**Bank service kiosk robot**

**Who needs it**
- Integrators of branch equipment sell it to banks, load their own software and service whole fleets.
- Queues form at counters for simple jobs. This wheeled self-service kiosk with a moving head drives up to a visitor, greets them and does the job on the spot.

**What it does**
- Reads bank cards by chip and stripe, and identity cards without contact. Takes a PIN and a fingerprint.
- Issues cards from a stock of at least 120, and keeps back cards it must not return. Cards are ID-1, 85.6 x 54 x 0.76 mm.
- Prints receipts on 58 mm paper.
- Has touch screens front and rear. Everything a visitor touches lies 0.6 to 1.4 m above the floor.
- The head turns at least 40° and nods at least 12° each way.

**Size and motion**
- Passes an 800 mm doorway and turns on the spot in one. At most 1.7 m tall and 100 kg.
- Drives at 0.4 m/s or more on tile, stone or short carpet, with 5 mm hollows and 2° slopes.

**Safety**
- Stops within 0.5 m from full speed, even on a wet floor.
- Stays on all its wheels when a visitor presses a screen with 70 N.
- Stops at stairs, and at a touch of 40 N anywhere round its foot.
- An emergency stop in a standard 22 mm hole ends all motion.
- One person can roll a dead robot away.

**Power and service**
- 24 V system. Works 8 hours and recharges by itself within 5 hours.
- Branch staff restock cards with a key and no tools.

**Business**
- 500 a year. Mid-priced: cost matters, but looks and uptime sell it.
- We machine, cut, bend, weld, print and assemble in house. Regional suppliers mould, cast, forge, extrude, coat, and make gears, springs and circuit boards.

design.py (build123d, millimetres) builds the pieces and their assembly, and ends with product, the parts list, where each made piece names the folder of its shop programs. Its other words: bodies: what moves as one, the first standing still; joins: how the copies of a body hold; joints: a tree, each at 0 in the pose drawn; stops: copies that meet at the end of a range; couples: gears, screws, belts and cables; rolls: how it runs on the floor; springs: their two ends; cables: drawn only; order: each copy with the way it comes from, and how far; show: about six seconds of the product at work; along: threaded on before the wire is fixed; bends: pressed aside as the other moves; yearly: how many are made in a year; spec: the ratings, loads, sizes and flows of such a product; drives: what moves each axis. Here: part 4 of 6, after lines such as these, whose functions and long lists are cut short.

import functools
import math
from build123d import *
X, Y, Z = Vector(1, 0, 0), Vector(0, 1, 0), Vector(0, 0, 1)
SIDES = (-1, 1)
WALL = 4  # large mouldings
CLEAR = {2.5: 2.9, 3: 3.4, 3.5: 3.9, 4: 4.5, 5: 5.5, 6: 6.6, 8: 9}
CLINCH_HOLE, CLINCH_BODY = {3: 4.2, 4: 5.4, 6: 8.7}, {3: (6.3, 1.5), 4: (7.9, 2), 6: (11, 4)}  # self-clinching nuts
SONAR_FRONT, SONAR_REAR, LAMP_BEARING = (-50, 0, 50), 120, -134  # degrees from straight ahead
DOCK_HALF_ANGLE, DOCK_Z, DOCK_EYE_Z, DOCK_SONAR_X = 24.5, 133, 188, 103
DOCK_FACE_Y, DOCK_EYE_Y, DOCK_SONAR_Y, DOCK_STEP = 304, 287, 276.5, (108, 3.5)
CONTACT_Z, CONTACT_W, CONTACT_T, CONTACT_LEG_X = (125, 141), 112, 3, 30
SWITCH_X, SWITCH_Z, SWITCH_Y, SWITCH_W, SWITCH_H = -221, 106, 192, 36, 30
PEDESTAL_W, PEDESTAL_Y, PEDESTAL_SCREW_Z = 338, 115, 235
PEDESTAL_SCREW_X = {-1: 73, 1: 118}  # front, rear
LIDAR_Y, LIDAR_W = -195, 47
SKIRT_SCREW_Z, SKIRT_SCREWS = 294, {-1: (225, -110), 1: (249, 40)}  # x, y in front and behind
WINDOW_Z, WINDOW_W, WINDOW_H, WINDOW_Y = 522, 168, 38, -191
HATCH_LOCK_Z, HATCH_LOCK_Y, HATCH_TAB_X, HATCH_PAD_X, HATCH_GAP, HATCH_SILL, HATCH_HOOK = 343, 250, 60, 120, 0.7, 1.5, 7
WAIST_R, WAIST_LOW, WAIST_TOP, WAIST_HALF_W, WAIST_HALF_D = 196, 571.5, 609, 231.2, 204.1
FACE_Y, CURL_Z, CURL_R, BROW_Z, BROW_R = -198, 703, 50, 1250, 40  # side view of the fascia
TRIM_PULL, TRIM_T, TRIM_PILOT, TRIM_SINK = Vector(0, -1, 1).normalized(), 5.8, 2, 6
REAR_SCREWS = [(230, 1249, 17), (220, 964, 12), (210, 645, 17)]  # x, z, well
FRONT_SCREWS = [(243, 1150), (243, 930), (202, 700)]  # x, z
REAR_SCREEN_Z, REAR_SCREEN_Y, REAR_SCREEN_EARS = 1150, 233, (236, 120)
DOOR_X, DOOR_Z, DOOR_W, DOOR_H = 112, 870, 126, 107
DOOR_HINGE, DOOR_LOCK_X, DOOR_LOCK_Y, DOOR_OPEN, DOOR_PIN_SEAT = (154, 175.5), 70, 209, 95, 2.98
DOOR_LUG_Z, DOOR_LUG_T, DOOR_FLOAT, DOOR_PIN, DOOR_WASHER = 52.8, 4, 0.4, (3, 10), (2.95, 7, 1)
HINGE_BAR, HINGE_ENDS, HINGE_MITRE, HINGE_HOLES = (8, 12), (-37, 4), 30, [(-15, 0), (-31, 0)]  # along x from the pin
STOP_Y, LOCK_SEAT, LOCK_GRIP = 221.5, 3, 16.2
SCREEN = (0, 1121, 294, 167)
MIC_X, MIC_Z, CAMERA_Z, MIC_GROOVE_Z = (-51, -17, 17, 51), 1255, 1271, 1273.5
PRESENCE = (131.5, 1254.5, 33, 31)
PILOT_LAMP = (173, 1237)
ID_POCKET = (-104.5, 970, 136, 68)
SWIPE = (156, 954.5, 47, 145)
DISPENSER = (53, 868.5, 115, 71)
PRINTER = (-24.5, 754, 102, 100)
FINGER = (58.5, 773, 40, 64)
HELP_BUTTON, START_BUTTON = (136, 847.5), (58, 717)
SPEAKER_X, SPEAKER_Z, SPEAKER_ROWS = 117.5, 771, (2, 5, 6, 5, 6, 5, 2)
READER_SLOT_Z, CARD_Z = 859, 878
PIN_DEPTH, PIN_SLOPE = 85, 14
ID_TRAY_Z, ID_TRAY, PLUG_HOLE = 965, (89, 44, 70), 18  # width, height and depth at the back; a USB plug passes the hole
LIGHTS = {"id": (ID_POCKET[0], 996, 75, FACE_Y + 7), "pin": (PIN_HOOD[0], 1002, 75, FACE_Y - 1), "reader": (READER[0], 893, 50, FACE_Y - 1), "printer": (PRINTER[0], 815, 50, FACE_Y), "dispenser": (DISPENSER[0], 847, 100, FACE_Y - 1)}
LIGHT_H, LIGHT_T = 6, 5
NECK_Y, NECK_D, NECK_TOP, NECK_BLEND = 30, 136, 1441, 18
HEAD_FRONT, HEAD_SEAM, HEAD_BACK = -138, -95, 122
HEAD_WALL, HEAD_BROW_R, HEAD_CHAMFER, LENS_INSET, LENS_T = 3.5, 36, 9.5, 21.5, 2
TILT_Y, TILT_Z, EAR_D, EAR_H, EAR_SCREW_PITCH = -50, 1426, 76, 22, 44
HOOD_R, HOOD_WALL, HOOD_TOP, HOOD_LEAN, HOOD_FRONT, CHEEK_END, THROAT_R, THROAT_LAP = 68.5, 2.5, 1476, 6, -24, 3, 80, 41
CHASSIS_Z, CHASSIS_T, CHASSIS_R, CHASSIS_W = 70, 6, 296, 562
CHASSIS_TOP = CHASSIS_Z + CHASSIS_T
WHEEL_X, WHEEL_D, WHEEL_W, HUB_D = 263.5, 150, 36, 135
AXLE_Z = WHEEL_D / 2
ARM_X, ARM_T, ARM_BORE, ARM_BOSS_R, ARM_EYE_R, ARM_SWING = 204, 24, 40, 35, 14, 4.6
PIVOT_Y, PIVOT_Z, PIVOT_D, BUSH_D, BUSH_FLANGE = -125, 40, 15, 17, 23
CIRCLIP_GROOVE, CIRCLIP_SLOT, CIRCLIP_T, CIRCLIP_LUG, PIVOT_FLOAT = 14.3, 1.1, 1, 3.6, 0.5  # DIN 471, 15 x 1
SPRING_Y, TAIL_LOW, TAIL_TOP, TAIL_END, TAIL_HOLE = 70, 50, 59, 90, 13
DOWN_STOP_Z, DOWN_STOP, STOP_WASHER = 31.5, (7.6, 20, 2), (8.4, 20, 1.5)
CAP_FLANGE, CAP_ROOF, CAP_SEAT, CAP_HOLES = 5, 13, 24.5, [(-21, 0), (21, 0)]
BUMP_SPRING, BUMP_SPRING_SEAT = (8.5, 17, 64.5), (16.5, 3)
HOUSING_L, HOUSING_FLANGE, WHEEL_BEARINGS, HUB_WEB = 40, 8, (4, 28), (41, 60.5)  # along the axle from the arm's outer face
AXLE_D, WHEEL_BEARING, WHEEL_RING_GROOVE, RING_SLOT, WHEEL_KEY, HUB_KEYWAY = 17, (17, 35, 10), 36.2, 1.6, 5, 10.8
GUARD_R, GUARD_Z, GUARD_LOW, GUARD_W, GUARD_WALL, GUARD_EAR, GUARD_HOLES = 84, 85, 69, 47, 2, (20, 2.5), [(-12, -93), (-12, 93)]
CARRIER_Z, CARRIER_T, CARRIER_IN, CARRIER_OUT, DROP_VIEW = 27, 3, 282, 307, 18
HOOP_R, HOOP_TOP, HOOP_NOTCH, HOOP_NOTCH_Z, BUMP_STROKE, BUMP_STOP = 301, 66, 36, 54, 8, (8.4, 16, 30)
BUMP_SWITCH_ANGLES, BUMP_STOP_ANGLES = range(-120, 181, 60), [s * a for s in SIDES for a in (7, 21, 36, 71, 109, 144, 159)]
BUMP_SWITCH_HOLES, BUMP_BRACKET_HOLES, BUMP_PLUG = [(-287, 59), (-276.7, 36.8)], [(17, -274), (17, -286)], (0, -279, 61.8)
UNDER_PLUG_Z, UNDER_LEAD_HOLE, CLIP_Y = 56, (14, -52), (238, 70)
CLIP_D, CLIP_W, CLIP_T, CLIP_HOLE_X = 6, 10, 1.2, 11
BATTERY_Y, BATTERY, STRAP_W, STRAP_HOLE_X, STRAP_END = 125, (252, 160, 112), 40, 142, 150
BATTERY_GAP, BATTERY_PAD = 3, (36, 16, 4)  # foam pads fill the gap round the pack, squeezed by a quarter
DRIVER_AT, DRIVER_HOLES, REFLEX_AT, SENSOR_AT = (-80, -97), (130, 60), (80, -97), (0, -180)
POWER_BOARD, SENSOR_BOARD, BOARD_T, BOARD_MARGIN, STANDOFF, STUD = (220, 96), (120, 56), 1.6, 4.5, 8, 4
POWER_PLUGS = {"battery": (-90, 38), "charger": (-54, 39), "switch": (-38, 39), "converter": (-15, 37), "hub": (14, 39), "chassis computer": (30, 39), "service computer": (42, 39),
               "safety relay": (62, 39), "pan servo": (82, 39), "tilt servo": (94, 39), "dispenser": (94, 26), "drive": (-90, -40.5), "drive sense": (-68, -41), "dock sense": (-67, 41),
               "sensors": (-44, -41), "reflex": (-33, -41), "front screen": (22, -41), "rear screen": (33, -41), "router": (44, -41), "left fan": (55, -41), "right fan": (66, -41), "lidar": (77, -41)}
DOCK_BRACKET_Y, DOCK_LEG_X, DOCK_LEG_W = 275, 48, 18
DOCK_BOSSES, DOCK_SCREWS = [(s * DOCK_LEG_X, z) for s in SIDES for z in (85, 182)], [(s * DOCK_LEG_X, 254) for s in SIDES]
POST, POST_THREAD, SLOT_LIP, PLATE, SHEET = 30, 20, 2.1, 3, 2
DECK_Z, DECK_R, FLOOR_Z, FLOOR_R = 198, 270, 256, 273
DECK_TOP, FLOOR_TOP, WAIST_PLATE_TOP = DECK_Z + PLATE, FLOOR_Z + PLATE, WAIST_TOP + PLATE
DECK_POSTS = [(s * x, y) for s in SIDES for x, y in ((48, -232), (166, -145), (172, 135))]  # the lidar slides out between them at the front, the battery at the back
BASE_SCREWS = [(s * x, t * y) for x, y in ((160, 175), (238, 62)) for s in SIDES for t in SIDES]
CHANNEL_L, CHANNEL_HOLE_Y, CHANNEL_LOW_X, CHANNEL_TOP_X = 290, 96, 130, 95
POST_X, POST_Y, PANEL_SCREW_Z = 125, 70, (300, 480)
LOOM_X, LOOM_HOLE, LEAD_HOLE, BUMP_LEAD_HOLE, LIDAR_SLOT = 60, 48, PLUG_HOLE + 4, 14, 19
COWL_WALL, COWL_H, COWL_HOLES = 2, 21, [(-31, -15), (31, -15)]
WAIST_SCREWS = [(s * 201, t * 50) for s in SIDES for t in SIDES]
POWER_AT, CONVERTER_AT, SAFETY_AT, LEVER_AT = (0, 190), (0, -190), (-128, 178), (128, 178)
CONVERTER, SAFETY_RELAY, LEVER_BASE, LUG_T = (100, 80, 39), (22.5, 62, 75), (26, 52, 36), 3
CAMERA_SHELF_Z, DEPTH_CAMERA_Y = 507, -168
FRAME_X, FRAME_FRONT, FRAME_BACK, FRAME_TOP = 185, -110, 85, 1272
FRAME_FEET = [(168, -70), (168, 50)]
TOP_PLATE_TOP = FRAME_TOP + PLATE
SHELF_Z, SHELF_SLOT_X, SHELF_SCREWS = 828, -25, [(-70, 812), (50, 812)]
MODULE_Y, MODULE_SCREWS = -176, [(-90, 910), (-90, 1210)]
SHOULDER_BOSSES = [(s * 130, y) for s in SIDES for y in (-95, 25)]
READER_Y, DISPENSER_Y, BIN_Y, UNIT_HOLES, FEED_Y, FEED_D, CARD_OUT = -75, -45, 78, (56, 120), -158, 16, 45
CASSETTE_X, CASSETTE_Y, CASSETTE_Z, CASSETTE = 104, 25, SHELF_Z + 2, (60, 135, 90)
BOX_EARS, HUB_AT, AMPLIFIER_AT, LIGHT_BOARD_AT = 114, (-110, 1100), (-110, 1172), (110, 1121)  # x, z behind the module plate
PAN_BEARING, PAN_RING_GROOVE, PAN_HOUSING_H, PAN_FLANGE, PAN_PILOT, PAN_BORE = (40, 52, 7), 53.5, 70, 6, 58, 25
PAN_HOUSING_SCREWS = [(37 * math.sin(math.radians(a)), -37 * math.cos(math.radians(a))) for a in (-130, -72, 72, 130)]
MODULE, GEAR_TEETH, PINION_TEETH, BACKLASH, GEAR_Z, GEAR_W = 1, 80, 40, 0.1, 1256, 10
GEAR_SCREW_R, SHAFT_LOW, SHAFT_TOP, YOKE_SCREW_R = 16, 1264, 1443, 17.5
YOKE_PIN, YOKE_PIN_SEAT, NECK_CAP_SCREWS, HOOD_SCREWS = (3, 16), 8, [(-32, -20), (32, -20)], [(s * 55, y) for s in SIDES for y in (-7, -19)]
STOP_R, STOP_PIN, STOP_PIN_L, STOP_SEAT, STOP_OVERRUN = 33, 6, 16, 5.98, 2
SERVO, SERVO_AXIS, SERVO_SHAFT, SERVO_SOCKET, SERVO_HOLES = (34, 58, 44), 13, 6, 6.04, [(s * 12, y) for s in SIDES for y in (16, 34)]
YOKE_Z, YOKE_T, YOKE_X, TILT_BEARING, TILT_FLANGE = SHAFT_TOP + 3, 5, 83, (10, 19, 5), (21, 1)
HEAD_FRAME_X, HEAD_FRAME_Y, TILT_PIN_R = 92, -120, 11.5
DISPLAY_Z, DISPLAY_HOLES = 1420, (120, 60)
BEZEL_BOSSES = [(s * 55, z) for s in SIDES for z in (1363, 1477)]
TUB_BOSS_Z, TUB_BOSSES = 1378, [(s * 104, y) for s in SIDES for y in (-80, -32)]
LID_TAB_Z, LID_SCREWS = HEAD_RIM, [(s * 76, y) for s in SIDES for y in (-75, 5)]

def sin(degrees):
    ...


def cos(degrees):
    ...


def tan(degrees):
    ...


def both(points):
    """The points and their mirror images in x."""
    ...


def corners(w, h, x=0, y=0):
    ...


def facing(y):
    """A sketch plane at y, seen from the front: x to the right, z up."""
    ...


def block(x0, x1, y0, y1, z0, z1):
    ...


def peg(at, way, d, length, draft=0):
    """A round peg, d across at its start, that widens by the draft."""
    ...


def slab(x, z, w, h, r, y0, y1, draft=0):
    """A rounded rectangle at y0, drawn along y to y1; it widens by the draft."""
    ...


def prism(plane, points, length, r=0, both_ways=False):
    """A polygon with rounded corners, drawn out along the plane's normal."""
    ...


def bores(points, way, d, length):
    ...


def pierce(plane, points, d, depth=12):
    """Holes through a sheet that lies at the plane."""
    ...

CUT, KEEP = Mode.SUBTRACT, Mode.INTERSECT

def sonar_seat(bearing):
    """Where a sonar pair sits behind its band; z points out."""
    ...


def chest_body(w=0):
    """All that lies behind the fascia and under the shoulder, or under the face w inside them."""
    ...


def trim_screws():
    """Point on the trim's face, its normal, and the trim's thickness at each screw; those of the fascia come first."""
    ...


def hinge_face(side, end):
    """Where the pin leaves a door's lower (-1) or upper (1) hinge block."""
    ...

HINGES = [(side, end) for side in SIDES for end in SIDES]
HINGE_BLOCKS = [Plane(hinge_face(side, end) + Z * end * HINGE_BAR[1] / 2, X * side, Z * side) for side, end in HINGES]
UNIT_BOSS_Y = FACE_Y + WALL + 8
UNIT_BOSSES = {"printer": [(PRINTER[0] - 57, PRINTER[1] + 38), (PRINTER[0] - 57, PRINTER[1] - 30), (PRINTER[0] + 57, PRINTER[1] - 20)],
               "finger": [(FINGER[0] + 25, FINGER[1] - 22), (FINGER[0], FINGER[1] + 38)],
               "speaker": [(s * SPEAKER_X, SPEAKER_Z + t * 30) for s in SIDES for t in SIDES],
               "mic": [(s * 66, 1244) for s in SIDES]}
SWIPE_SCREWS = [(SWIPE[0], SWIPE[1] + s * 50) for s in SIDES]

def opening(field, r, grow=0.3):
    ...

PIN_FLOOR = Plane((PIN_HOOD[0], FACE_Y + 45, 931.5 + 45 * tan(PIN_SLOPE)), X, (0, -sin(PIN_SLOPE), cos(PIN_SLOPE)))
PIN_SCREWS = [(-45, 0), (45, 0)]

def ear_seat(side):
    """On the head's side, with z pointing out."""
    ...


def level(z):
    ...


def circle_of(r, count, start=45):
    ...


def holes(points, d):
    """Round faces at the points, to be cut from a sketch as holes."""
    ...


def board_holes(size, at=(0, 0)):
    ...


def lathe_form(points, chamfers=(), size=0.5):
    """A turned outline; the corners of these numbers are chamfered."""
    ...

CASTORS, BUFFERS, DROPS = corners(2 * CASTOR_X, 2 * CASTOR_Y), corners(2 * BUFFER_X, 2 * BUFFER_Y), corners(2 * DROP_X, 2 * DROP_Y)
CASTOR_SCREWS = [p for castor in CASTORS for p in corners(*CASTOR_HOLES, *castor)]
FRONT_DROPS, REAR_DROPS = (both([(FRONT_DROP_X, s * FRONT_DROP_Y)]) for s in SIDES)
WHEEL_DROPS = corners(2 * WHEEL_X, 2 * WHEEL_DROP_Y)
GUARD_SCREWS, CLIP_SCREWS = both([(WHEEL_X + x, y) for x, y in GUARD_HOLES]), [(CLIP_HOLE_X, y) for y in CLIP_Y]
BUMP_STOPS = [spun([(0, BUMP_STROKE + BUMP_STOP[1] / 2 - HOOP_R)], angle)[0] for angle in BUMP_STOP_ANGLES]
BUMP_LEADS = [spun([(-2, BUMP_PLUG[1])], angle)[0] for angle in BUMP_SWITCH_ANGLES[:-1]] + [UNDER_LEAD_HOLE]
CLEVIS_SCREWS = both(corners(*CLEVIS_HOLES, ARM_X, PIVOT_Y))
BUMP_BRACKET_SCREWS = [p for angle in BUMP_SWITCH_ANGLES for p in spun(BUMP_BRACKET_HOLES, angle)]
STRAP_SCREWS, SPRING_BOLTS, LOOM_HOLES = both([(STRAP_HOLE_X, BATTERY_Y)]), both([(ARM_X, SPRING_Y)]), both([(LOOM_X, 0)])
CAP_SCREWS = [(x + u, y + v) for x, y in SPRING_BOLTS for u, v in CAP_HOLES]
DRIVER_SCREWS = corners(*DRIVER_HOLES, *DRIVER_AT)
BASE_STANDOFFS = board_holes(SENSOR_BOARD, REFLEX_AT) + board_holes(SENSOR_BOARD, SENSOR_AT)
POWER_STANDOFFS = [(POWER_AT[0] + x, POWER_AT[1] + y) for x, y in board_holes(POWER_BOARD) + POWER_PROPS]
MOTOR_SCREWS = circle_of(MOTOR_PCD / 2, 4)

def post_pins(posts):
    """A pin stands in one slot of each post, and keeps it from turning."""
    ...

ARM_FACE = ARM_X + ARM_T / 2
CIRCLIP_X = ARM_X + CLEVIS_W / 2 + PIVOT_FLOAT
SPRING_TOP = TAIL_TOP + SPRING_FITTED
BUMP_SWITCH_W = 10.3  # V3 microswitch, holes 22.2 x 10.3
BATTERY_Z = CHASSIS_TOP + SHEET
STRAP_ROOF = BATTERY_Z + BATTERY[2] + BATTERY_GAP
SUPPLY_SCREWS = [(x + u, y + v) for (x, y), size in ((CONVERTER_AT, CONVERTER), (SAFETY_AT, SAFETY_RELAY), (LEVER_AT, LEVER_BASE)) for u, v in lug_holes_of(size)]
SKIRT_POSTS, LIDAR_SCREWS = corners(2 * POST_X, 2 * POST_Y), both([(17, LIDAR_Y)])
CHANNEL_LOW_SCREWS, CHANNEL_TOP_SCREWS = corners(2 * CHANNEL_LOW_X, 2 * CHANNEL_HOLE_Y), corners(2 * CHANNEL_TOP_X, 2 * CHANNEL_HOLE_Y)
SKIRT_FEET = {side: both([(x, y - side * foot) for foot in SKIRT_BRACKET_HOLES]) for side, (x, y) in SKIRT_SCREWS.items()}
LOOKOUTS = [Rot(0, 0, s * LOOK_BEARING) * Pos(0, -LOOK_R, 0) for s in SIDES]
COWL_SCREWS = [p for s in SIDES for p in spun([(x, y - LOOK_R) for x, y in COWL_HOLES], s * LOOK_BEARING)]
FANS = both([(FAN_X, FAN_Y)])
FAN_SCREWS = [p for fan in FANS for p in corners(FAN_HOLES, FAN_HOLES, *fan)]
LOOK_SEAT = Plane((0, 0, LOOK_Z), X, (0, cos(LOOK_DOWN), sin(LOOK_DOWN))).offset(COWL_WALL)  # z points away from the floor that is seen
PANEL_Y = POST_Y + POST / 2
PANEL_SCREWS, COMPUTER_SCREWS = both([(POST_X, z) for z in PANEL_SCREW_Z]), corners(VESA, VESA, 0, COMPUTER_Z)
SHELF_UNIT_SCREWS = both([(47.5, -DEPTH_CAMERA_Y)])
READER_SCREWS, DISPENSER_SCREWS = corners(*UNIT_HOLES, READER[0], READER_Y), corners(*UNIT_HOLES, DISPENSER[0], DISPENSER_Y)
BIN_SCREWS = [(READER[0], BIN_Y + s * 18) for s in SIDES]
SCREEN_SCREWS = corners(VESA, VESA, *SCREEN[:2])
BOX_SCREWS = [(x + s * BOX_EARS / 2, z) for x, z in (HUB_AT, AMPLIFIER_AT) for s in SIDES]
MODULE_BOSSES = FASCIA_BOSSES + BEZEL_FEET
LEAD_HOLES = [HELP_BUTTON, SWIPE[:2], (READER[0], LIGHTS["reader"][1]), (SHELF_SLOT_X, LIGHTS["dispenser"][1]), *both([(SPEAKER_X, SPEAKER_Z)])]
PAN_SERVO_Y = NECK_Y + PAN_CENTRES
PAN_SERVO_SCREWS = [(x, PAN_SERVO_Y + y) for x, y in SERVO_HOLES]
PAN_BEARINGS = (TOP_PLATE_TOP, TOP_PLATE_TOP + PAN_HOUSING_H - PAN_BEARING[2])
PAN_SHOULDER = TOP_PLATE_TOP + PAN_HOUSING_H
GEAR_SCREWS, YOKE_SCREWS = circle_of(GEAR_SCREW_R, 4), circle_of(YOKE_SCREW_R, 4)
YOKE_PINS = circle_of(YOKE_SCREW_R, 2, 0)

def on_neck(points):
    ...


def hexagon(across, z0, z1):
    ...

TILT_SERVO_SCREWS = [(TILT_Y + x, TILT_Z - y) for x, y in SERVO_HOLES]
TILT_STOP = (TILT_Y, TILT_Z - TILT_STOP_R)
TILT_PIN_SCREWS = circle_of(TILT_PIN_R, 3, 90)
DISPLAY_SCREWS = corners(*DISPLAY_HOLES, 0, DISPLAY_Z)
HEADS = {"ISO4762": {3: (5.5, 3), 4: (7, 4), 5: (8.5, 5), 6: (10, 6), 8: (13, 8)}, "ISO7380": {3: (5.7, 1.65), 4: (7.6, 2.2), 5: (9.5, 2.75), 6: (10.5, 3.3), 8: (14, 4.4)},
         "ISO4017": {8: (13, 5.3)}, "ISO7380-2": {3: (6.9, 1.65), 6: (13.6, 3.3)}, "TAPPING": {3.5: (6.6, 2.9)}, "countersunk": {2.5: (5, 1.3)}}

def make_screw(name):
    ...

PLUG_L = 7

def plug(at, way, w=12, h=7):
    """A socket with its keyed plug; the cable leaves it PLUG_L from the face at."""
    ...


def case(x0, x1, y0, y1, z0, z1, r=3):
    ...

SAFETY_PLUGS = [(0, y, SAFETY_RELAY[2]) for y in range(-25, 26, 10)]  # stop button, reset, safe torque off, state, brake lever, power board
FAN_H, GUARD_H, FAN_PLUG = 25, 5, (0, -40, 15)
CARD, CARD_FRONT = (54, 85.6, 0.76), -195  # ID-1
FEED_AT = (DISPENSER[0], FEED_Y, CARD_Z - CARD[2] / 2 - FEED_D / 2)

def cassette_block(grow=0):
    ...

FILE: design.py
def make_card_cassette():
    """150 cards stand in it on end. It latches in its bay, and is drawn out through the right door."""
    (w, length, h), back = CASSETTE, CASSETTE_Y + CASSETTE[1]
    with BuildPart() as cassette:
        add([cassette_block(), slab(CASSETTE_X, CASSETTE_Z + h / 2, 5, 40, 2, back, back + 18)])
        add(block(CASSETTE_X - w / 2 + 2.5, CASSETTE_X + w / 2 - 2.5, CASSETTE_Y + 2.5, back - 2.5, CASSETTE_Z + 2.5, CASSETTE_Z + h), mode=CUT)
    return cassette.part


def make_feed_roller():
    with BuildPart() as roller:
        Cylinder(FEED_D / 2, 30, rotation=(0, 90, 0))
        Cylinder(2.5, 69.8, rotation=(0, 90, 0))
    return roller.part


def make_card():
    with BuildPart() as card:
        with BuildSketch():
            RectangleRounded(*CARD[:2], 3.2)
        extrude(amount=CARD[2] / 2, both=True)
    return card.part


SCREEN_PLUGS = [(SCREEN[0] + 10 * s, MODULE_Y, SCREEN[1]) for s in SIDES]  # data, power


def make_front_screen():
    x, z, w, h = SCREEN
    with BuildPart() as screen:
        add([slab(x, z, w - 1, h - 1, 3.5, FACE_Y + 0.5, FACE_Y + 5), slab(x, z, w + 18, h + 16, 3, FACE_Y + WALL + 0.2, MODULE_Y - 5), slab(x, z, 94, 94, 4, MODULE_Y - 6, MODULE_Y), *(plug(p, Y) for p in SCREEN_PLUGS)])
        add(bores([(sx, MODULE_Y, sz) for sx, sz in SCREEN_SCREWS], -Y, 4, 8), mode=CUT)
    return screen.part


def ears(points, towards):
    """Flat ears, 2 thick, that lie on the fascia's bosses."""
    with BuildPart() as part:
        with BuildSketch(facing(UNIT_BOSS_Y)):
            for p, end in zip(points, towards):
                SlotCenterPoint((Vector(p) + Vector(end)) / 2, p, 9)
            add(holes(points, CLEAR[3.5]), mode=CUT)
        extrude(amount=-2)
    return part.part.solids()


PRINTER_PLUG, FINGER_PLUG = (PRINTER[0], -130, PRINTER[1]), (FINGER[0], FACE_Y + 21, FINGER[1])


def make_printer():
    """A panel printer for 58 mm paper; its front opens by the latch."""
    x, z, w, h = PRINTER
    lugs = UNIT_BOSSES["printer"]
    with BuildPart() as printer:
        add([slab(x, z, w - 0.6, h - 0.6, 3.7, FACE_Y - 0.5, PRINTER_PLUG[1]), plug(PRINTER_PLUG, Y), *ears(lugs, [(x + (p[0] - x) * 0.8, p[1]) for p in lugs])])
        add([slab(x - 4, z + 24, 62, 1.6, 0.5, FACE_Y - 1, FACE_Y + 6), slab(x, z - 44, 92, 2.4, 0.5, FACE_Y - 1, FACE_Y + 3), slab(x + 41, z + 22, 9, 27, 1, FACE_Y - 1, FACE_Y + 4)], mode=CUT)
        add(slab(x + 41, z + 25, 7, 12, 1, FACE_Y - 1.5, FACE_Y + 5))
    return printer.part


def make_finger_glass(grow=0):
    """The scanner's window, and the guide light over it."""
    x = FINGER[0]
    with BuildPart() as glass:
        add([slab(x, z, w + 2 * grow, h + 2 * grow, 2, FACE_Y + 1.5 - 40 * grow, FACE_Y + 7) for z, w, h in ((793, 20, 7), (762, 21, 28))])
        add(slab(x, 777, 10 + 2 * grow, 30, 2, FACE_Y + 5 - grow, FACE_Y + 7))
    return glass.part


def make_finger_scanner():
    x, z, w, h = FINGER
    lugs = UNIT_BOSSES["finger"]
    with BuildPart() as scanner:
        add([slab(x, z, w - 0.6, h - 0.6, 5.7, FACE_Y, FINGER_PLUG[1]), plug(FINGER_PLUG, Y), *ears(lugs, [(x + (p[0] - x) * 0.6, z + (p[1] - z) * 0.7) for p in lugs])])
        add([slab(x, 793.5, 28, 13, 3, FACE_Y - 1, FACE_Y + 1.5), slab(x, 764, 29, 38, 3, FACE_Y - 1, FACE_Y + 1.5), make_finger_glass(0.05)], mode=CUT)
    return scanner.part


SPEAKER_BACK = MODULE_Y - 1.5


def make_speaker():
    with BuildPart() as speaker:
        add([peg((0, FACE_Y + WALL + 0.5, SPEAKER_Z), Y, 50, 9.5), peg((0, UNIT_BOSS_Y, SPEAKER_Z), Y, 30, SPEAKER_BACK - UNIT_BOSS_Y), plug((0, SPEAKER_BACK, SPEAKER_Z), Y, 8, 5)])
        add(ears([(0, SPEAKER_Z + s * 30) for s in SIDES], [(0, SPEAKER_Z + s * 18) for s in SIDES]))
        add(peg((0, FACE_Y + WALL + 0.5, SPEAKER_Z), Y, 44, 4, -75), mode=CUT)
    return speaker.part


MIC_BOARD_Y = UNIT_BOSS_Y + 7
MIC_PLUG = (-34, MIC_BOARD_Y + BOARD_T, 1246)


def make_mic_array():
    """Four microphones and the camera on one board."""
    lugs = UNIT_BOSSES["mic"]
    with BuildPart() as array:
        add([slab(0, 1258, 144, 40, 2, MIC_BOARD_Y, MIC_BOARD_Y + BOARD_T), plug(MIC_PLUG, Y), peg((0, MIC_BOARD_Y, CAMERA_Z), -Y, 13.4, 7.5)])
        add(bores([(x, MIC_BOARD_Y, MIC_Z) for x in MIC_X], -Y, 4.6, 15) + bores([(x, MIC_BOARD_Y, z) for x, z in lugs], -Y, 7, 7))
        add(pierce(facing(MIC_BOARD_Y), lugs, CLEAR[3.5], 16), mode=CUT)
    return array.part


PRESENCE_PLUG = (PRESENCE[0], -180, PRESENCE[1] - 4)


def make_presence_sensor():
    with BuildPart() as sensor:
        add(opening(PRESENCE, 3, 0.15) & chest_body(0.3) & block(0, 200, -210, PRESENCE_PLUG[1], 1200, 1300))
        add(plug(PRESENCE_PLUG, Y, 8, 5))
        add(peg((PRESENCE[0], FACE_Y - 1, PRESENCE[1] - 1), Y, 3, 4), mode=CUT)
    return sensor.part


def make_pilot_lamp():
    with BuildPart() as lamp:
        add(lathe_form([(0, 0.5), (2.5, 0.5), (2.5, -WALL), (3.2, -WALL), (3.2, -WALL - 1), (2, -WALL - 1), (2, -12), (0, -12)], (1,)))
    return lamp.part


ID_UNDERSIDE = Plane((ID_POCKET[0], FACE_Y + ID_TRAY[2] + 2.5, ID_TRAY_Z - ID_TRAY[1] / 2 - 2.55), X, (0, -sin(2), cos(2)))
ID_PLUG = (0, 2, -6)


def make_id_reader():
    with BuildPart() as reader:
        add([case(-45, 45, ID_PLUG[1] - 46, ID_PLUG[1], -12, 0, 1), plug(ID_PLUG, Y)])
    return reader.part


def make_pin_pad():
    with BuildPart() as pad:
        with BuildSketch():
            RectangleRounded(104, 68, 3)
        extrude(amount=8)
        with BuildSketch(level(8)):
            with GridLocations(22, 15.5, 4, 4):
                RectangleRounded(15, 11.5, 1.5)
        extrude(amount=2)
        add(bores([(*p, 0) for p in PIN_SCREWS], Z, 3, 6.5), mode=CUT)
    return pad.part


def make_swipe_reader():
    """Two rounded cheeks; a card is drawn down between them."""
    x, z, w, h = SWIPE
    cheek = (w - 2) / 2
    with BuildPart() as reader:
        add([slab(x + s * (cheek / 2 + 1), z, cheek, h, cheek / 2 - 1, FACE_Y, FACE_Y - 30) for s in SIDES])
        fillet(reader.edges().group_by(Axis.Y)[0], 4)
        add([slab(x, z, 12, h - 24, 2, FACE_Y, FACE_Y - 8), peg((x, FACE_Y, z), Y, 7, 9)])
        add([slab(x + 12, z, 2.6, 47, 1, FACE_Y - 31, FACE_Y - 27), *bores([(sx, FACE_Y, sz) for sx, sz in SWIPE_SCREWS], -Y, 3, 7)], mode=CUT)
    return reader.part


def make_push_button(collar, thread, length):
    with BuildPart() as button:
        add(lathe_form([(0, 2.2), (0.35 * collar - 0.4, 2.2), (0.35 * collar - 0.4, 1), (0.35 * collar + 0.4, 1), (0.35 * collar + 0.4, 2), (collar / 2, 2), (collar / 2, 0), (thread / 2, 0),
                        (thread / 2, -14), (thread / 2 - 1, -14), (thread / 2 - 1, -length), (0, -length)], (5,), 1))
        add(plug((0, 0, -length), -Z, 7, 4))
    return button.part


STOP_LENGTH = 45


def make_stop_button():
    with BuildPart() as button:
        add(lathe_form([(0, 27), (19, 27), (19, 16), (9, 13), (9, 8), (14.7, 8), (14.7, 0), (11, 0), (11, -16), (10, -16), (10, -STOP_LENGTH), (0, -STOP_LENGTH)], (1,), 2))
        add(plug((0, 0, -STOP_LENGTH), -Z))
    return button.part


def make_led_module():
    with BuildPart() as module:
        add(block(-20, 20, -2, 2, -2.5, -0.05))
    return module.part


def box_plugs(at, depth, rows):
    return [(at[0] - 36 + 24 * column, MODULE_Y + SHEET + depth, at[1] + 16 * (row - (rows - 1) / 2)) for row in range(rows) for column in range(4)]


HUB_PLUGS, AMPLIFIER_PLUGS = box_plugs(HUB_AT, 30, 4), box_plugs(AMPLIFIER_AT, 24, 1)


def make_box(at, h, plugs):
    back = MODULE_Y + SHEET
    with BuildPart() as box:
        add([slab(*at, 102, h, 3, back, plugs[0][1]), slab(*at, BOX_EARS + 10, 20, 3, back, back + 3), *(plug(p, Y) for p in plugs)])
        add(pierce(facing(back), [(at[0] + s * BOX_EARS / 2, at[1]) for s in SIDES], CLEAR[3]), mode=CUT)
    return box.part


REAR_EARS_Y = REAR_SCREEN_Y - WALL - 10
REAR_SCREEN_SCREWS, REAR_SCREEN_PLUGS = corners(*REAR_SCREEN_EARS, 0, REAR_SCREEN_Z), [(10 * s, 205, REAR_SCREEN_Z) for s in SIDES]


def make_rear_screen():
    with BuildPart() as screen:
        add([slab(0, REAR_SCREEN_Z, 226, 172, 3, REAR_SCREEN_PLUGS[0][1], REAR_SCREEN_Y - WALL - 0.2), *(plug(p, -Y) for p in REAR_SCREEN_PLUGS)])
        add([slab(x * 0.97, z, 17, 12, 2, REAR_EARS_Y - 2, REAR_EARS_Y) for x, z in REAR_SCREEN_SCREWS])
        add(pierce(facing(REAR_EARS_Y), REAR_SCREEN_SCREWS, CLEAR[3.5]), mode=CUT)
    return screen.part


def make_lock_barrel():
    with BuildPart() as barrel_:
        add(peg((0, 0, 0), -Z, 19, LOCK_GRIP - 0.1) & block(-10, 10, -8, 8, -20, 0))
        add(lathe_form([(0, 0), (11.5, 0), (11.5, 2.5), (0, 2.5)], (2,), 1))
        add([peg((0, 0, 3), -Z, 13.1, 3.1), peg((0, 0, 0), -Z, 11.1, 20)], mode=CUT)
    return barrel_.part


def make_lock_plug():
    with BuildPart() as plug_:
        add([peg((0, 0, 0), Z, 13, 2.5), peg((0, 0, 0), -Z, 11, LOCK_GRIP), block(-3.5, 3.5, -3.5, 3.5, -LOCK_GRIP - 1.9, -LOCK_GRIP)])
        add([block(-3.5, 3.5, -0.8, 0.8, -4, 3), peg((0, 0, -LOCK_GRIP - 2), Z, 4, 10)], mode=CUT)
    return plug_.part


def make_lock_cam():
    with BuildPart() as cam:
        with BuildSketch(level(-LOCK_GRIP)):
            SlotCenterPoint((13.5, 0), (0, 0), 16)
            Rectangle(7.1, 7.1, mode=CUT)
        extrude(amount=-2)
    return cam.part


SERVO_PLUGS, SERVO_REACH = [(SERVO[0] / 2, y, -SERVO[2] / 2) for y in (26, 8)], TOP_PLATE_TOP - GEAR_Z - 0.2


def make_servo():
    w, length, h = SERVO
    with BuildPart() as servo:
        add([prism(level(-h), [(-w / 2, -SERVO_AXIS), (w / 2, -SERVO_AXIS), (w / 2, length - SERVO_AXIS), (-w / 2, length - SERVO_AXIS)], h, 2), *(plug(p, X) for p in SERVO_PLUGS)])
        add([peg((0, 0, 0), -Z, 16, 1), peg((0, 0, 0), -Z, 12.1, 10.1), *bores([(*p, 0) for p in SERVO_HOLES], -Z, 3, 7)], mode=CUT)
    return servo.part


def make_servo_shaft():
    with BuildPart() as shaft:
        add([peg((0, 0, 0), -Z, 12, 10), hexagon(SERVO_SHAFT, 0, SERVO_REACH)])
        add(peg((0, 0, SERVO_REACH), -Z, 3, 9), mode=CUT)
    return shaft.part


DISPLAY_PLUG = (0, HEAD_FRAME_Y, DISPLAY_Z)


def make_face_display():
    with BuildPart() as display:
        add([slab(0, DISPLAY_Z, 165, 100, 2, HEAD_FRONT + WALL + 0.3, HEAD_FRAME_Y), slab(0, DISPLAY_Z, 155, 87, 2, HEAD_FRONT + LENS_T + 0.4, HEAD_FRAME_Y - 5), plug(DISPLAY_PLUG, Y)])
        add(bores([(x, HEAD_FRAME_Y, z) for x, z in DISPLAY_SCREWS], -Y, 3, 6), mode=CUT)
    return display.part


# ---------------------------------------------------------------- where the repeated pieces stand; each place's z points the way that the piece comes from
def seats(plane, points, flip=False):
    return [Plane(plane.from_local_coords((*p, 0)), plane.x_dir, -plane.z_dir if flip else plane.z_dir).location for p in points]


def above(z, points):
    return seats(level(z), points)


def below(z, points):
    return seats(level(z), points, True)


def before(y, points):
    return seats(facing(y), points)


def behind(y, points):
    return seats(facing(y), points, True)


def beside(x, points):
    return [Plane((s * x, *p), Y, X * s).location for s in SIDES for p in points]


def each(frames, places):
    return [frame * place for frame in frames for place in places]


def up(*heights):
    return [Pos(0, 0, z) for z in heights]


def standing(points, z=0):
    return [Pos(*p, z) for p in points]


HALF_TURNS = [Rot(0, 0, 180), Rot(0, 0, 0)]  # front, rear
AXLES = [Plane((s * ARM_FACE, 0, AXLE_Z), Z, X * s).location for s in SIDES]
BUMP_FRAMES = [Rot(0, 0, angle) for angle in BUMP_SWITCH_ANGLES]
SONAR_BEARINGS = (*SONAR_FRONT, -SONAR_REAR, SONAR_REAR)
LOCKS = [*(Plane((s * DOOR_LOCK_X, DOOR_LOCK_Y, DOOR_Z), X * -s, Y).location for s in SIDES), Plane((0, HATCH_LOCK_Y, HATCH_LOCK_Z), -Z, Y).location]
NECK = Pos(0, NECK_Y, 0)
SERVOS = [Plane((0, PAN_SERVO_Y, TOP_PLATE_TOP), -X, -Z).location, Plane((YOKE_X - YOKE_T, TILT_Y, TILT_Z), -Y, X).location]
PINION_TURN = Rot(0, 0, 180 / PINION_TEETH)
TILT_PINS = [Plane((s * HEAD_FRAME_X, TILT_Y, TILT_Z), Y * s, X * s).location for s in SIDES]
BOARD_Z = CHASSIS_TOP + STANDOFF
LIGHT_STANDOFFS = board_holes(SENSOR_BOARD, LIGHT_BOARD_AT)
GUIDES = {name: before(y + LIGHT_T, [(x, z)])[0] for name, (x, z, _, y) in LIGHTS.items()}
BUTTONS = before(FACE_Y, [HELP_BUTTON, START_BUTTON]) + behind(STOP_Y, [(0, DOOR_Z)])
BACK_OF_PLATE = MODULE_Y + SHEET
TRAY_PADS = [Plane((x, BATTERY_Y + s * (BATTERY[1] / 2 + BATTERY_GAP), BATTERY_Z + 14), X, Y * -s).location for s in SIDES for x in (-80, 80)]
STRAP_PADS = [Plane((s * (BATTERY[0] / 2 + BATTERY_GAP), BATTERY_Y, STRAP_ROOF - 20), Y, X * -s).location for s in SIDES] + [Plane((x, BATTERY_Y, STRAP_ROOF), Y, -Z).location for x in (-105, 105)]

AT = {
    "Swing arm": [Plane((s * ARM_X, 0, AXLE_Z), Y, X).location for s in SIDES],
    "Clevis": below(CHASSIS_Z, both([(ARM_X, PIVOT_Y)])),
    "Pivot bush": [Plane((s * ARM_X + t * ARM_T / 2, PIVOT_Y, PIVOT_Z), Y, X * t).location for s in SIDES for t in SIDES],
    "Pivot pin": [Plane((0, PIVOT_Y, PIVOT_Z), Y, X).location],
    "Pivot circlip": beside(CIRCLIP_X + (CIRCLIP_SLOT - CIRCLIP_T) / 2, [(PIVOT_Y, PIVOT_Z)]),

    **dict.fromkeys(("Bearing housing", "Stub axle", "Wheel hub", "Tyre", "Wheel key", "Gearmotor", "Gearmotor shaft"), AXLES),
    **dict.fromkeys(("Wheel bearing inner", "Wheel bearing outer"), each(AXLES, up(*WHEEL_BEARINGS))),
    "Bearing spacer": each(AXLES, up(WHEEL_BEARINGS[0] + WHEEL_BEARING[2])),
    "Hub spacer": each(AXLES, up(WHEEL_BEARINGS[1] + WHEEL_BEARING[2])),
    "Wheel snap ring": each(AXLES, up(WHEEL_BEARINGS[0] - 1.55)),
    "Wheel washer": each(AXLES, up(HUB_WEB[1])),
    "Down stop": standing(SPRING_BOLTS, DOWN_STOP_Z),
    "Stop washer": below(DOWN_STOP_Z, SPRING_BOLTS),
    "Suspension spring": standing(SPRING_BOLTS, TAIL_TOP),
    "Bump spring": below(SPRING_TOP + BUMP_SPRING_SEAT[1], SPRING_BOLTS),
    "Spring cap": standing(SPRING_BOLTS, CHASSIS_TOP),
    "Spring nut": above(SPRING_TOP + CAP_ROOF, SPRING_BOLTS),
    **dict.fromkeys(("Castor plate", "Castor fork", "Castor wheel"), standing(CASTORS)),
    "Buffer": standing(BUFFERS, CARRIER_Z + CARRIER_T),
    "Wheel guard": each(HALF_TURNS, [Pos(WHEEL_X, 0, 0)]),
    "Switch bracket": BUMP_FRAMES, "Bump switch": BUMP_FRAMES[:-1], "Rear bump switch": BUMP_FRAMES[-1:],
    "Drop sensor": standing(DROPS),
    "Front drop sensor": standing(FRONT_DROPS),
    "Wheel drop sensor": standing(WHEEL_DROPS),
    "Rear drop sensor": [place * turn for place, turn in zip(standing(REAR_DROPS), HALF_TURNS[::-1])],
    "Lead clip": below(CHASSIS_Z, [(0, y) for y in CLIP_Y]),
    "Sensor cowl": each(LOOKOUTS, up(FLOOR_TOP)),
    "Floor sensor": each(LOOKOUTS, [Pos(0, 0, FLOOR_TOP) * LOOK_SEAT.location]),
    "Bump stop": below(CHASSIS_Z, BUMP_STOPS),
    "Battery pad": TRAY_PADS + STRAP_PADS,
    "Post pin": above(CHASSIS_Z, post_pins(DECK_POSTS)) + above(FLOOR_Z, post_pins(SKIRT_POSTS)),
    "Standoff": above(CHASSIS_TOP, BASE_STANDOFFS) + behind(BACK_OF_PLATE, LIGHT_STANDOFFS) + above(FLOOR_TOP, POWER_STANDOFFS),
    "Power board": [Pos(*POWER_AT, FLOOR_TOP + STANDOFF) * HALF_TURNS[0]],
    "Converter": standing([CONVERTER_AT], FLOOR_TOP),
    "Safety relay": standing([SAFETY_AT], FLOOR_TOP),
    **dict.fromkeys(("Lever base", "Brake lever"), standing([LEVER_AT], FLOOR_TOP)),
    "Sensor board": above(BOARD_Z, [SENSOR_AT]) + [Plane((LIGHT_BOARD_AT[0], BACK_OF_PLATE + STANDOFF, LIGHT_BOARD_AT[1]), -X, Y).location] + above(BOARD_Z, [REFLEX_AT]),
    "Charge contact": [Pos(0, 0, CONTACT_Z[0] - CONTACT_T / 2), Pos(0, 0, CONTACT_Z[1] + CONTACT_T / 2) * Rot(0, 180, 0)],
    "Sonar": [sonar_seat(bearing).location for bearing in SONAR_BEARINGS] + [Plane((s * DOCK_SONAR_X, DOCK_SONAR_Y, DOCK_Z), Z, Y).location for s in SIDES],
    "Status lamps": [sonar_seat(LAMP_BEARING).location],
    "Main switch": [Pos(SWITCH_X, SWITCH_Y, SWITCH_Z)],
    "Deck post": standing(DECK_POSTS, CHASSIS_TOP),
    "Lidar": [Pos(0, LIDAR_Y, 0)],
    "Skirt post": standing(SKIRT_POSTS, FLOOR_TOP),
    **dict.fromkeys(("Pedestal channel", "Equipment panel", "Computer"), HALF_TURNS),
    "Hammer nut": [Plane((x, s * (PANEL_Y - SLOT_LIP), z), Z, Y * s).location for s in SIDES for x, z in PANEL_SCREWS],
    "Front skirt bracket": [place * HALF_TURNS[0] for place in standing(both([SKIRT_SCREWS[-1]]))],
    "Rear skirt bracket": standing(both([SKIRT_SCREWS[1]])),
    "Depth window": before(WINDOW_Y - 0.05, [(0, WINDOW_Z)]),
    "Fan": standing(FANS, WAIST_PLATE_TOP),
    "Fan guard": standing(FANS, WAIST_PLATE_TOP + FAN_H),
    "Loom grommet": [place for z in (DECK_TOP, FLOOR_TOP, WAIST_PLATE_TOP) for place in above(z, LOOM_HOLES)],
    "Lead grommet": behind(BACK_OF_PLATE, LEAD_HOLES),
    "Switch grommet": above(CHASSIS_TOP, BUMP_LEADS),
    "Feed roller": [Pos(FEED_AT)],
    "Card": [Pos(DISPENSER[0], CARD_FRONT + CARD[1] / 2, CARD_Z)],
    "Short light guide": [GUIDES["reader"], GUIDES["printer"]],
    "Light guide": [GUIDES["id"], GUIDES["pin"]],
    "Long light guide": [GUIDES["dispenser"]],
    "Led module": list(GUIDES.values()),
    "Speaker": standing(both([(SPEAKER_X, 0)])),
    "Pilot lamp": before(FACE_Y, [PILOT_LAMP]),
    "Pin pad": [PIN_FLOOR.location],
    "Help button": BUTTONS[:1], "Start button": BUTTONS[1:2], "Stop button": BUTTONS[2:],
    "Help button nut": each(BUTTONS[:1], below(-WALL, [(0, 0)])), "Start button nut": each(BUTTONS[1:2], below(-WALL, [(0, 0)])), "Stop button nut": each(BUTTONS[2:], below(-5, [(0, 0)])),
    **dict.fromkeys(("Lock barrel", "Lock plug", "Lock cam"), LOCKS),
    "Lock nut": each(LOCKS, below(-LOCK_SEAT, [(0, 0)])),
    "Hinge block": [plane.location for plane in HINGE_BLOCKS],
    "Door pin": [Plane(hinge_face(side, end) + Z * end * DOOR_PIN[1] / 2, X, Z * -end).location for side, end in HINGES],
    "Door washer": [Plane(hinge_face(side, end), X, Z * -end).location for side, end in HINGES],
    **dict.fromkeys(("Pan housing", "Pan shaft", "Pan gear", "Neck cap"), [NECK]),
    **dict.fromkeys(("Pan bearing inner", "Pan bearing outer"), each([NECK], up(*PAN_BEARINGS))),
    **dict.fromkeys(("Pan spacer", "Pan sleeve"), each([NECK], up(PAN_BEARINGS[0] + PAN_BEARING[2]))),
    "Pan snap ring": each([NECK], up(PAN_SHOULDER + 0.05)),
    "Pan stop pin": above(GEAR_Z + 2, [(0, NECK_Y - STOP_R)]),
    "Yoke pin": above(SHAFT_TOP - YOKE_PIN_SEAT, on_neck(YOKE_PINS)),
    "Pan pinion": [Pos(0, PAN_SERVO_Y, 0) * PINION_TURN],
    "Pinion washer": below(GEAR_Z, [(0, PAN_SERVO_Y)]),
    "Servo": SERVOS,
    "Servo shaft": [SERVOS[0] * PINION_TURN.inverse(), SERVOS[1]],
    **dict.fromkeys(("Tilt bearing inner", "Tilt bearing outer"), beside(YOKE_X - YOKE_T + TILT_FLANGE[1], [(TILT_Y, TILT_Z)])),
    "Tilt pin": TILT_PINS,
    "Tilt stop pin": beside(YOKE_X - YOKE_T, [TILT_STOP]),
    "Ear": [ear_seat(s).location for s in SIDES],
}


def on_side(side, points):
    return [(side * p[0], p[1]) for p in points]


# Sheet, thread and places of the self-clinching nuts
CLINCHED = [
    *((f"Switch bracket-{k + 1}", 3, each([frame], seats(Plane.YZ.offset(BUMP_SWITCH_W / 2 + SHEET), BUMP_SWITCH_HOLES))) for k, frame in enumerate(BUMP_FRAMES)),
    *((f"Pedestal channel-{k + 1}", 6, above(DECK_TOP + PLATE, both([(CHANNEL_LOW_X, s * CHANNEL_HOLE_Y)])) + below(FLOOR_Z - PLATE, both([(CHANNEL_TOP_X, s * CHANNEL_HOLE_Y)]))
       + seats(facing(s * (PEDESTAL_Y - PLATE)), both([(PEDESTAL_SCREW_X[s], PEDESTAL_SCREW_Z)]), s < 0)) for k, s in enumerate(SIDES)),
    ("Dock bracket-1", 4, below(DECK_Z - SHEET, DOCK_SCREWS)),
    *((f"Rear skirt bracket-{k + 1}", 4, before(SKIRT_SCREWS[1][1] - SHEET, [(s * SKIRT_SCREWS[1][0], SKIRT_SCREW_Z)])) for k, s in enumerate(SIDES)),
    ("Waist plate-1", 6, below(WAIST_TOP, both(FRAME_FEET))), ("Waist plate-1", 4, below(WAIST_TOP, FAN_SCREWS)),
    *(row for s, frame in zip(SIDES, ("Left frame-1", "Right frame-1"))
      for row in ((frame, 6, below(FRAME_TOP - SHEET, on_side(s, FRAME_FEET))), (frame, 4, before(FRAME_BACK - SHEET, on_side(s, REAR_SCREWS))))),
    ("Card shelf-1", 6, each(beside(FRAME_X - 2 * SHEET, SHELF_SCREWS), below(0, [(0, 0)]))), ("Card shelf-1", 4, below(SHELF_Z - SHEET, BIN_SCREWS)),
    ("Module plate-1", 6, each(beside(FRAME_X - 2 * SHEET, MODULE_SCREWS), below(0, [(0, 0)]))), ("Module plate-1", 3, before(MODULE_Y, BOX_SCREWS + LIGHT_STANDOFFS)),
    ("Top plate-1", 4, below(FRAME_TOP, on_neck(PAN_HOUSING_SCREWS))),
    ("Head frame-1", 3, below(LID_TAB_Z - SHEET, LID_SCREWS) + each(TILT_PINS, below(-SHEET, TILT_PIN_SCREWS))),
]
NUT_SHEETS = {f"Clinch nut M{d}": [sheet for sheet, size, places in CLINCHED if size == d for _ in places] for d in CLINCH_HOLE}
AT.update({f"Clinch nut M{d}": [place for _, size, places in CLINCHED if size == d for place in places] for d in CLINCH_HOLE})

# The metal threads of chassis, drives, pan and tilt, and the locks' cam screws, are fitted with thread locker.
PLASTIC_SCREW, TRIM_SCREW, FLANGE_SCREW = "TAPPING 3.5x13", "countersunk screw for plastics 2.5x12", "ISO7380-2 flanged button head screw M6x10"
SCREWS = {
    "Castor screw": ("ISO7380 M6x10", below(CHASSIS_Z - 4, CASTOR_SCREWS)),
    "Buffer screw": ("ISO7380 M6x12", above(CHASSIS_TOP, BUFFERS)),
    "Carrier screw": ("ISO4762 M6x10", below(CARRIER_Z, BUFFERS)),
    "Bump stop screw": ("ISO4762 M8x35", below(CHASSIS_Z - BUMP_STOP[2], BUMP_STOPS)),
    "Bump switch screw": ("ISO7380 M3x14", each(BUMP_FRAMES, seats(Plane.YZ.offset(-BUMP_SWITCH_W / 2), BUMP_SWITCH_HOLES, True))),
    "Switch bracket screw": ("ISO7380 M4x8", below(CHASSIS_Z - SHEET, BUMP_BRACKET_SCREWS)),
    "Clevis screw": ("ISO4762 M5x16", above(CHASSIS_TOP, CLEVIS_SCREWS)),  # tightened once the pivot pin has lined up both clevises
    "Gearmotor screw": ("ISO4762 M5x40", each(AXLES, above(HOUSING_FLANGE, MOTOR_SCREWS))),
    "Wheel screw": ("ISO7380 M6x16", each(AXLES, up(HUB_WEB[1] + 1.5))),
    "Spring bolt": ("ISO4017 M8x120", below(DOWN_STOP_Z - STOP_WASHER[2], SPRING_BOLTS)),
    "Spring cap screw": ("ISO4762 M4x10", above(CHASSIS_TOP + CAP_FLANGE, CAP_SCREWS)),
    "Guard screw": ("ISO7380 M4x8", above(CHASSIS_TOP + GUARD_EAR[1], GUARD_SCREWS)),
    "Clip screw": ("ISO7380 M4x8", below(CHASSIS_Z - 2 * CLIP_T, CLIP_SCREWS)),
    "Strap screw": ("ISO7380 M5x10", above(BATTERY_Z + SHEET, STRAP_SCREWS)),
    "Driver screw": ("ISO7380 M4x8", above(CHASSIS_TOP + 3, DRIVER_SCREWS)),
    "Board screw": ("ISO7380 M3x6", each(AT["Standoff"], up(STANDOFF + BOARD_T))),
    "Dock panel screw": (PLASTIC_SCREW, before(DOCK_BRACKET_Y - SHEET, DOCK_BOSSES)),
    "Dock bracket screw": ("ISO7380 M4x10", above(DECK_TOP + 3, DOCK_SCREWS)),
    "Deck post screw": ("ISO7380 M8x20", below(CHASSIS_Z, DECK_POSTS) + above(DECK_TOP, DECK_POSTS)),
    "Lidar screw": ("ISO7380 M3x8", below(DECK_Z, LIDAR_SCREWS)),
    "Channel screw": ("ISO7380 M6x10", below(DECK_Z, CHANNEL_LOW_SCREWS) + above(FLOOR_TOP, CHANNEL_TOP_SCREWS)),
    "Base shell screw": ("ISO7380-2 flanged button head screw M3x6", above(DECK_TOP + 3, BASE_SCREWS)),
    "Pedestal screw": (FLANGE_SCREW, [place for s in SIDES for place in seats(facing(s * (PEDESTAL_Y + 3)), both([(PEDESTAL_SCREW_X[s], PEDESTAL_SCREW_Z)]), s > 0)]),
    "Skirt post screw": ("ISO7380 M8x20", below(FLOOR_Z, SKIRT_POSTS) + above(WAIST_PLATE_TOP, SKIRT_POSTS)),
    "Computer screw": ("ISO7380 M4x8", each(HALF_TURNS, before(PANEL_Y, COMPUTER_SCREWS))),
    "Shelf unit screw": ("ISO7380 M4x8", each(HALF_TURNS, below(CAMERA_SHELF_Z - SHEET, SHELF_UNIT_SCREWS))),
    "Panel screw": ("ISO7380 M6x8", before(-PANEL_Y - SHEET, PANEL_SCREWS) + behind(PANEL_Y + SHEET, PANEL_SCREWS)),
    "Skirt bracket screw": ("ISO7380 M3x5", above(FLOOR_TOP + SHEET, SKIRT_FEET[-1] + SKIRT_FEET[1])),
    "Supply screw": ("ISO7380 M3x6", above(FLOOR_TOP + LUG_T, SUPPLY_SCREWS)),
    "Cowl screw": ("ISO7380 M3x5", above(FLOOR_TOP + COWL_WALL, COWL_SCREWS)),
    "Front skirt screw": (PLASTIC_SCREW, behind(SKIRT_SCREWS[-1][1] + SHEET, both([(SKIRT_SCREWS[-1][0], SKIRT_SCREW_Z)]))),
    "Rear skirt screw": ("ISO7380 M4x8", behind(SKIRT_SCREWS[1][1] + 3, both([(SKIRT_SCREWS[1][0], SKIRT_SCREW_Z)]))),
    "Cam screw": ("ISO7380 M4x8", each(LOCKS, below(-LOCK_GRIP - 2, [(0, 0)]))),
    "Waist screw": (PLASTIC_SCREW, above(WAIST_PLATE_TOP, WAIST_SCREWS)),
    "Fan screw": ("ISO7380 M4x35", above(WAIST_PLATE_TOP + FAN_H + GUARD_H, FAN_SCREWS)),
    "Frame screw": ("ISO7380 M6x10", above(WAIST_PLATE_TOP + SHEET, both(FRAME_FEET)) + above(TOP_PLATE_TOP, both(FRAME_FEET))),
    "Card unit screw": ("ISO7380 M4x8", below(SHELF_Z - SHEET, READER_SCREWS + DISPENSER_SCREWS)),
    "Bin screw": ("ISO7380 M4x6", above(SHELF_Z + SHEET, BIN_SCREWS)),
    "Card shelf screw": ("ISO7380 M6x8", beside(FRAME_X, SHELF_SCREWS)),
    "Pan housing screw": ("ISO4762 M4x12", above(TOP_PLATE_TOP + PAN_FLANGE, on_neck(PAN_HOUSING_SCREWS))),
    "Pan servo screw": ("ISO7380 M3x8", below(FRAME_TOP, PAN_SERVO_SCREWS)),
    "Gear screw": ("ISO4762 M3x16", below(GEAR_Z, on_neck(GEAR_SCREWS))),
    "Pinion screw": ("ISO4762 M3x8", below(GEAR_Z - 0.8, [(0, PAN_SERVO_Y)])),
    "Shoulder screw": (PLASTIC_SCREW, below(FRAME_TOP, SHOULDER_BOSSES)),
    "Unit screw": ("TAPPING 3.5x9.5", behind(UNIT_BOSS_Y + 2, [p for name in ("printer", "finger", "speaker") for p in UNIT_BOSSES[name]])),
    "Mic screw": ("TAPPING 3.5x16", behind(MIC_BOARD_Y + BOARD_T, UNIT_BOSSES["mic"])),
    "Swipe screw": ("ISO7380 M3x10", behind(FACE_Y + WALL, SWIPE_SCREWS)),
    "Pin pad screw": ("ISO7380 M3x8", seats(PIN_FLOOR.offset(-2.5 * cos(PIN_SLOPE)), PIN_SCREWS, True)),
    "Screen screw": ("ISO7380 M4x8", behind(BACK_OF_PLATE, SCREEN_SCREWS)),
    "Box screw": ("ISO7380 M3x8", behind(BACK_OF_PLATE + 3, BOX_SCREWS)),
    "Fascia screw": (PLASTIC_SCREW, behind(BACK_OF_PLATE, MODULE_BOSSES)),
    "Module screw": ("ISO7380 M6x8", beside(FRAME_X, MODULE_SCREWS)),
    "Front shell screw": (PLASTIC_SCREW, behind(FRAME_FRONT + SHEET, both(FRONT_SCREWS))),
    "Rear screen screw": (PLASTIC_SCREW, before(REAR_EARS_Y - 2, REAR_SCREEN_SCREWS)),
    "Hinge screw": ("TAPPING 3.5x16", each(AT["Hinge block"], before(-HINGE_BAR[0] / 2, HINGE_HOLES))),
    "Rear shell screw": ("ISO7380 M4x8", behind(FRAME_BACK + 3, both([p[:2] for p in REAR_SCREWS]))),
    "Trim screw": (TRIM_SCREW, [Plane(p - n * (TRIM_SINK - HEADS["countersunk"][2.5][0]) / 2, z_dir=n).location for p, n, _ in trim_screws()]),
    "Tilt servo screw": ("ISO7380 M3x10", seats(Plane.YZ.offset(YOKE_X), TILT_SERVO_SCREWS)),
    "Tilt pin screw": ("ISO7380 M3x8", each(TILT_PINS, above(3, TILT_PIN_SCREWS))),
    "Display screw": ("ISO7380 M3x6", behind(HEAD_FRAME_Y + SHEET, DISPLAY_SCREWS)),
    "Bezel screw": (PLASTIC_SCREW, behind(HEAD_FRAME_Y + SHEET, BEZEL_BOSSES)),
    "Ear screw": (PLASTIC_SCREW, each(AT["Ear"], below(-HEAD_WALL, both([(EAR_SCREW_PITCH / 2, 0)])))),
    "Tub screw": (PLASTIC_SCREW, above(TUB_BOSS_Z + SHEET, TUB_BOSSES)),
    "Yoke screw": ("ISO4762 M4x20", above(YOKE_Z + YOKE_T, on_neck(YOKE_SCREWS))),
    "Neck cap screw": ("ISO7380 M3x8", above(YOKE_Z + YOKE_T, on_neck(NECK_CAP_SCREWS))),
    "Hood screw": ("ISO7380 M3x6", above(YOKE_Z + HOOD_WALL, on_neck(HOOD_SCREWS))),
    "Lid screw": ("ISO7380 M3x8", above(LID_TAB_Z + 3, LID_SCREWS)),
}
AT.update({name: places for name, (_, places) in SCREWS.items()})


def screw(name):
    return make_screw(SCREWS[name][0])


# ---------------------------------------------------------------- cables
def xyz(vector, digits=2):
    return [round(v, digits) + 0 for v in Vector(vector)]


def cable(d, *way, finish="black rubber"):
    """Along the points, each corner rounded. A point is on the frame unless it is given as (body, point)."""
    bodies, points = zip(*((p[0], Vector(p[1])) if isinstance(p, tuple) and isinstance(p[0], str) else ("frame", Vector(p)) for p in way))
    legs = [b - a for a, b in zip(points, points[1:])]
    stations = [(bodies[0], points[0], legs[0])]
    for k, (before_, after) in enumerate(zip(legs, legs[1:]), 1):
        room = min(before_.length * (0.95 if k == 1 else 0.49), after.length * (0.95 if k == len(legs) - 1 else 0.49))
        cut = min(room, 5 * d * tan(before_.get_angle(after) / 2) + 3)
        stations += [(bodies[k], points[k] - before_.normalized() * cut, before_), (bodies[k], points[k] + after.normalized() * cut, after)]
    stations.append((bodies[-1], points[-1], legs[-1]))
    return {"d": d, "finish": finish, "through": [[body, xyz(point), xyz(leg.normalized(), 3)] for body, point, leg in stations]}


def on(place, point):
    return (place * Pos(point)).position


def lead(point, way, *reaches, place=Location()):
    """The mouth of a plug, and points straight out from it."""
    return [on(place, Vector(point) + way * (PLUG_L + reach)) for reach in (0, *reaches)]


def pad(place, point, reach):
    """A plug on a board, and a point over it."""
    return [on(place, (*point, BOARD_T + z)) for z in (0, reach)]


def single_leads(count, way, board, port, reach):
    """Minus, signal and, if there are three, plus: side by side to the pins of a sensor board's port."""
    pins = [(2, "black rubber"), (0, "white rubber"), (-2, "red rubber")]
    return [cable(0.9, *(Vector(p) + Vector(x, 0, z) for p in way), *pad(board, (port[0] + pin, port[1]), reach)[::-1], finish=colour) for (x, z), (pin, colour) in zip(circle_of(0.8, count, 0), pins)]


def at_bearing(bearing, r, z):
    return Vector(r * sin(bearing), -r * cos(bearing), z)


def round_the_base(start, end, z):
    """Under the deck's rim, outside the posts and over the wheel guards."""
    count = max(round(abs(end - start) / 20), 1)
    return [at_bearing(start + (end - start) * k / count, 257, z) for k in range(count + 1)]


def riser(side, k, *heights):
    """Place k in the holes through deck, floor and waist: power on the right, signals on the left."""
    x, y = [*circle_of(5.5, 3, 0), *circle_of(16, 9)][k]
    return [Vector(side * (LOOM_X + x), y, z) for z in heights]


LOOM_Z = 306  # under the computers


def power(name):
    """A plug of the power board, and the point over it where its cable turns forward."""
    return pad(AT["Power board"][0], POWER_PLUGS[name], LOOM_Z - FLOOR_TOP - STANDOFF - BOARD_T)

def safety(k):
    """From a plug of the safety relay, round the outside of the left post."""
    mouth, over = lead(SAFETY_PLUGS[k], Z, 20 + 5 * k, place=AT["Safety relay"][0])
    return [mouth, over, Vector(-POST_X - 30, PANEL_Y + 10, over.Z), Vector(-POST_X - 30, 30, over.Z)]


def from_battery(socket):
    """From a plug in the pack's side, round the outside of the post."""
    side, z = math.copysign(1, socket[0]), socket[2]
    mouth, out = lead(socket, X * side, 72)
    return [mouth, out, Vector(out.X, SPRING_Y, z)]


def under_chassis(k, start):
    """Lead k of three, from its plug through both clips and up through the grommet."""
    x, z = circle_of(1.5, 3, -30)[k]
    axis = CHASSIS_Z - CLIP_T - CLIP_D / 2 - z
    hole = Vector(UNDER_LEAD_HOLE) + Vector(x, -z)
    return [*start, Vector(x, CLIP_Y[0] + 14, axis), Vector(x, CLIP_Y[1] - 30, axis), hole + Z * (UNDER_PLUG_Z - z), hole + Z * 140]
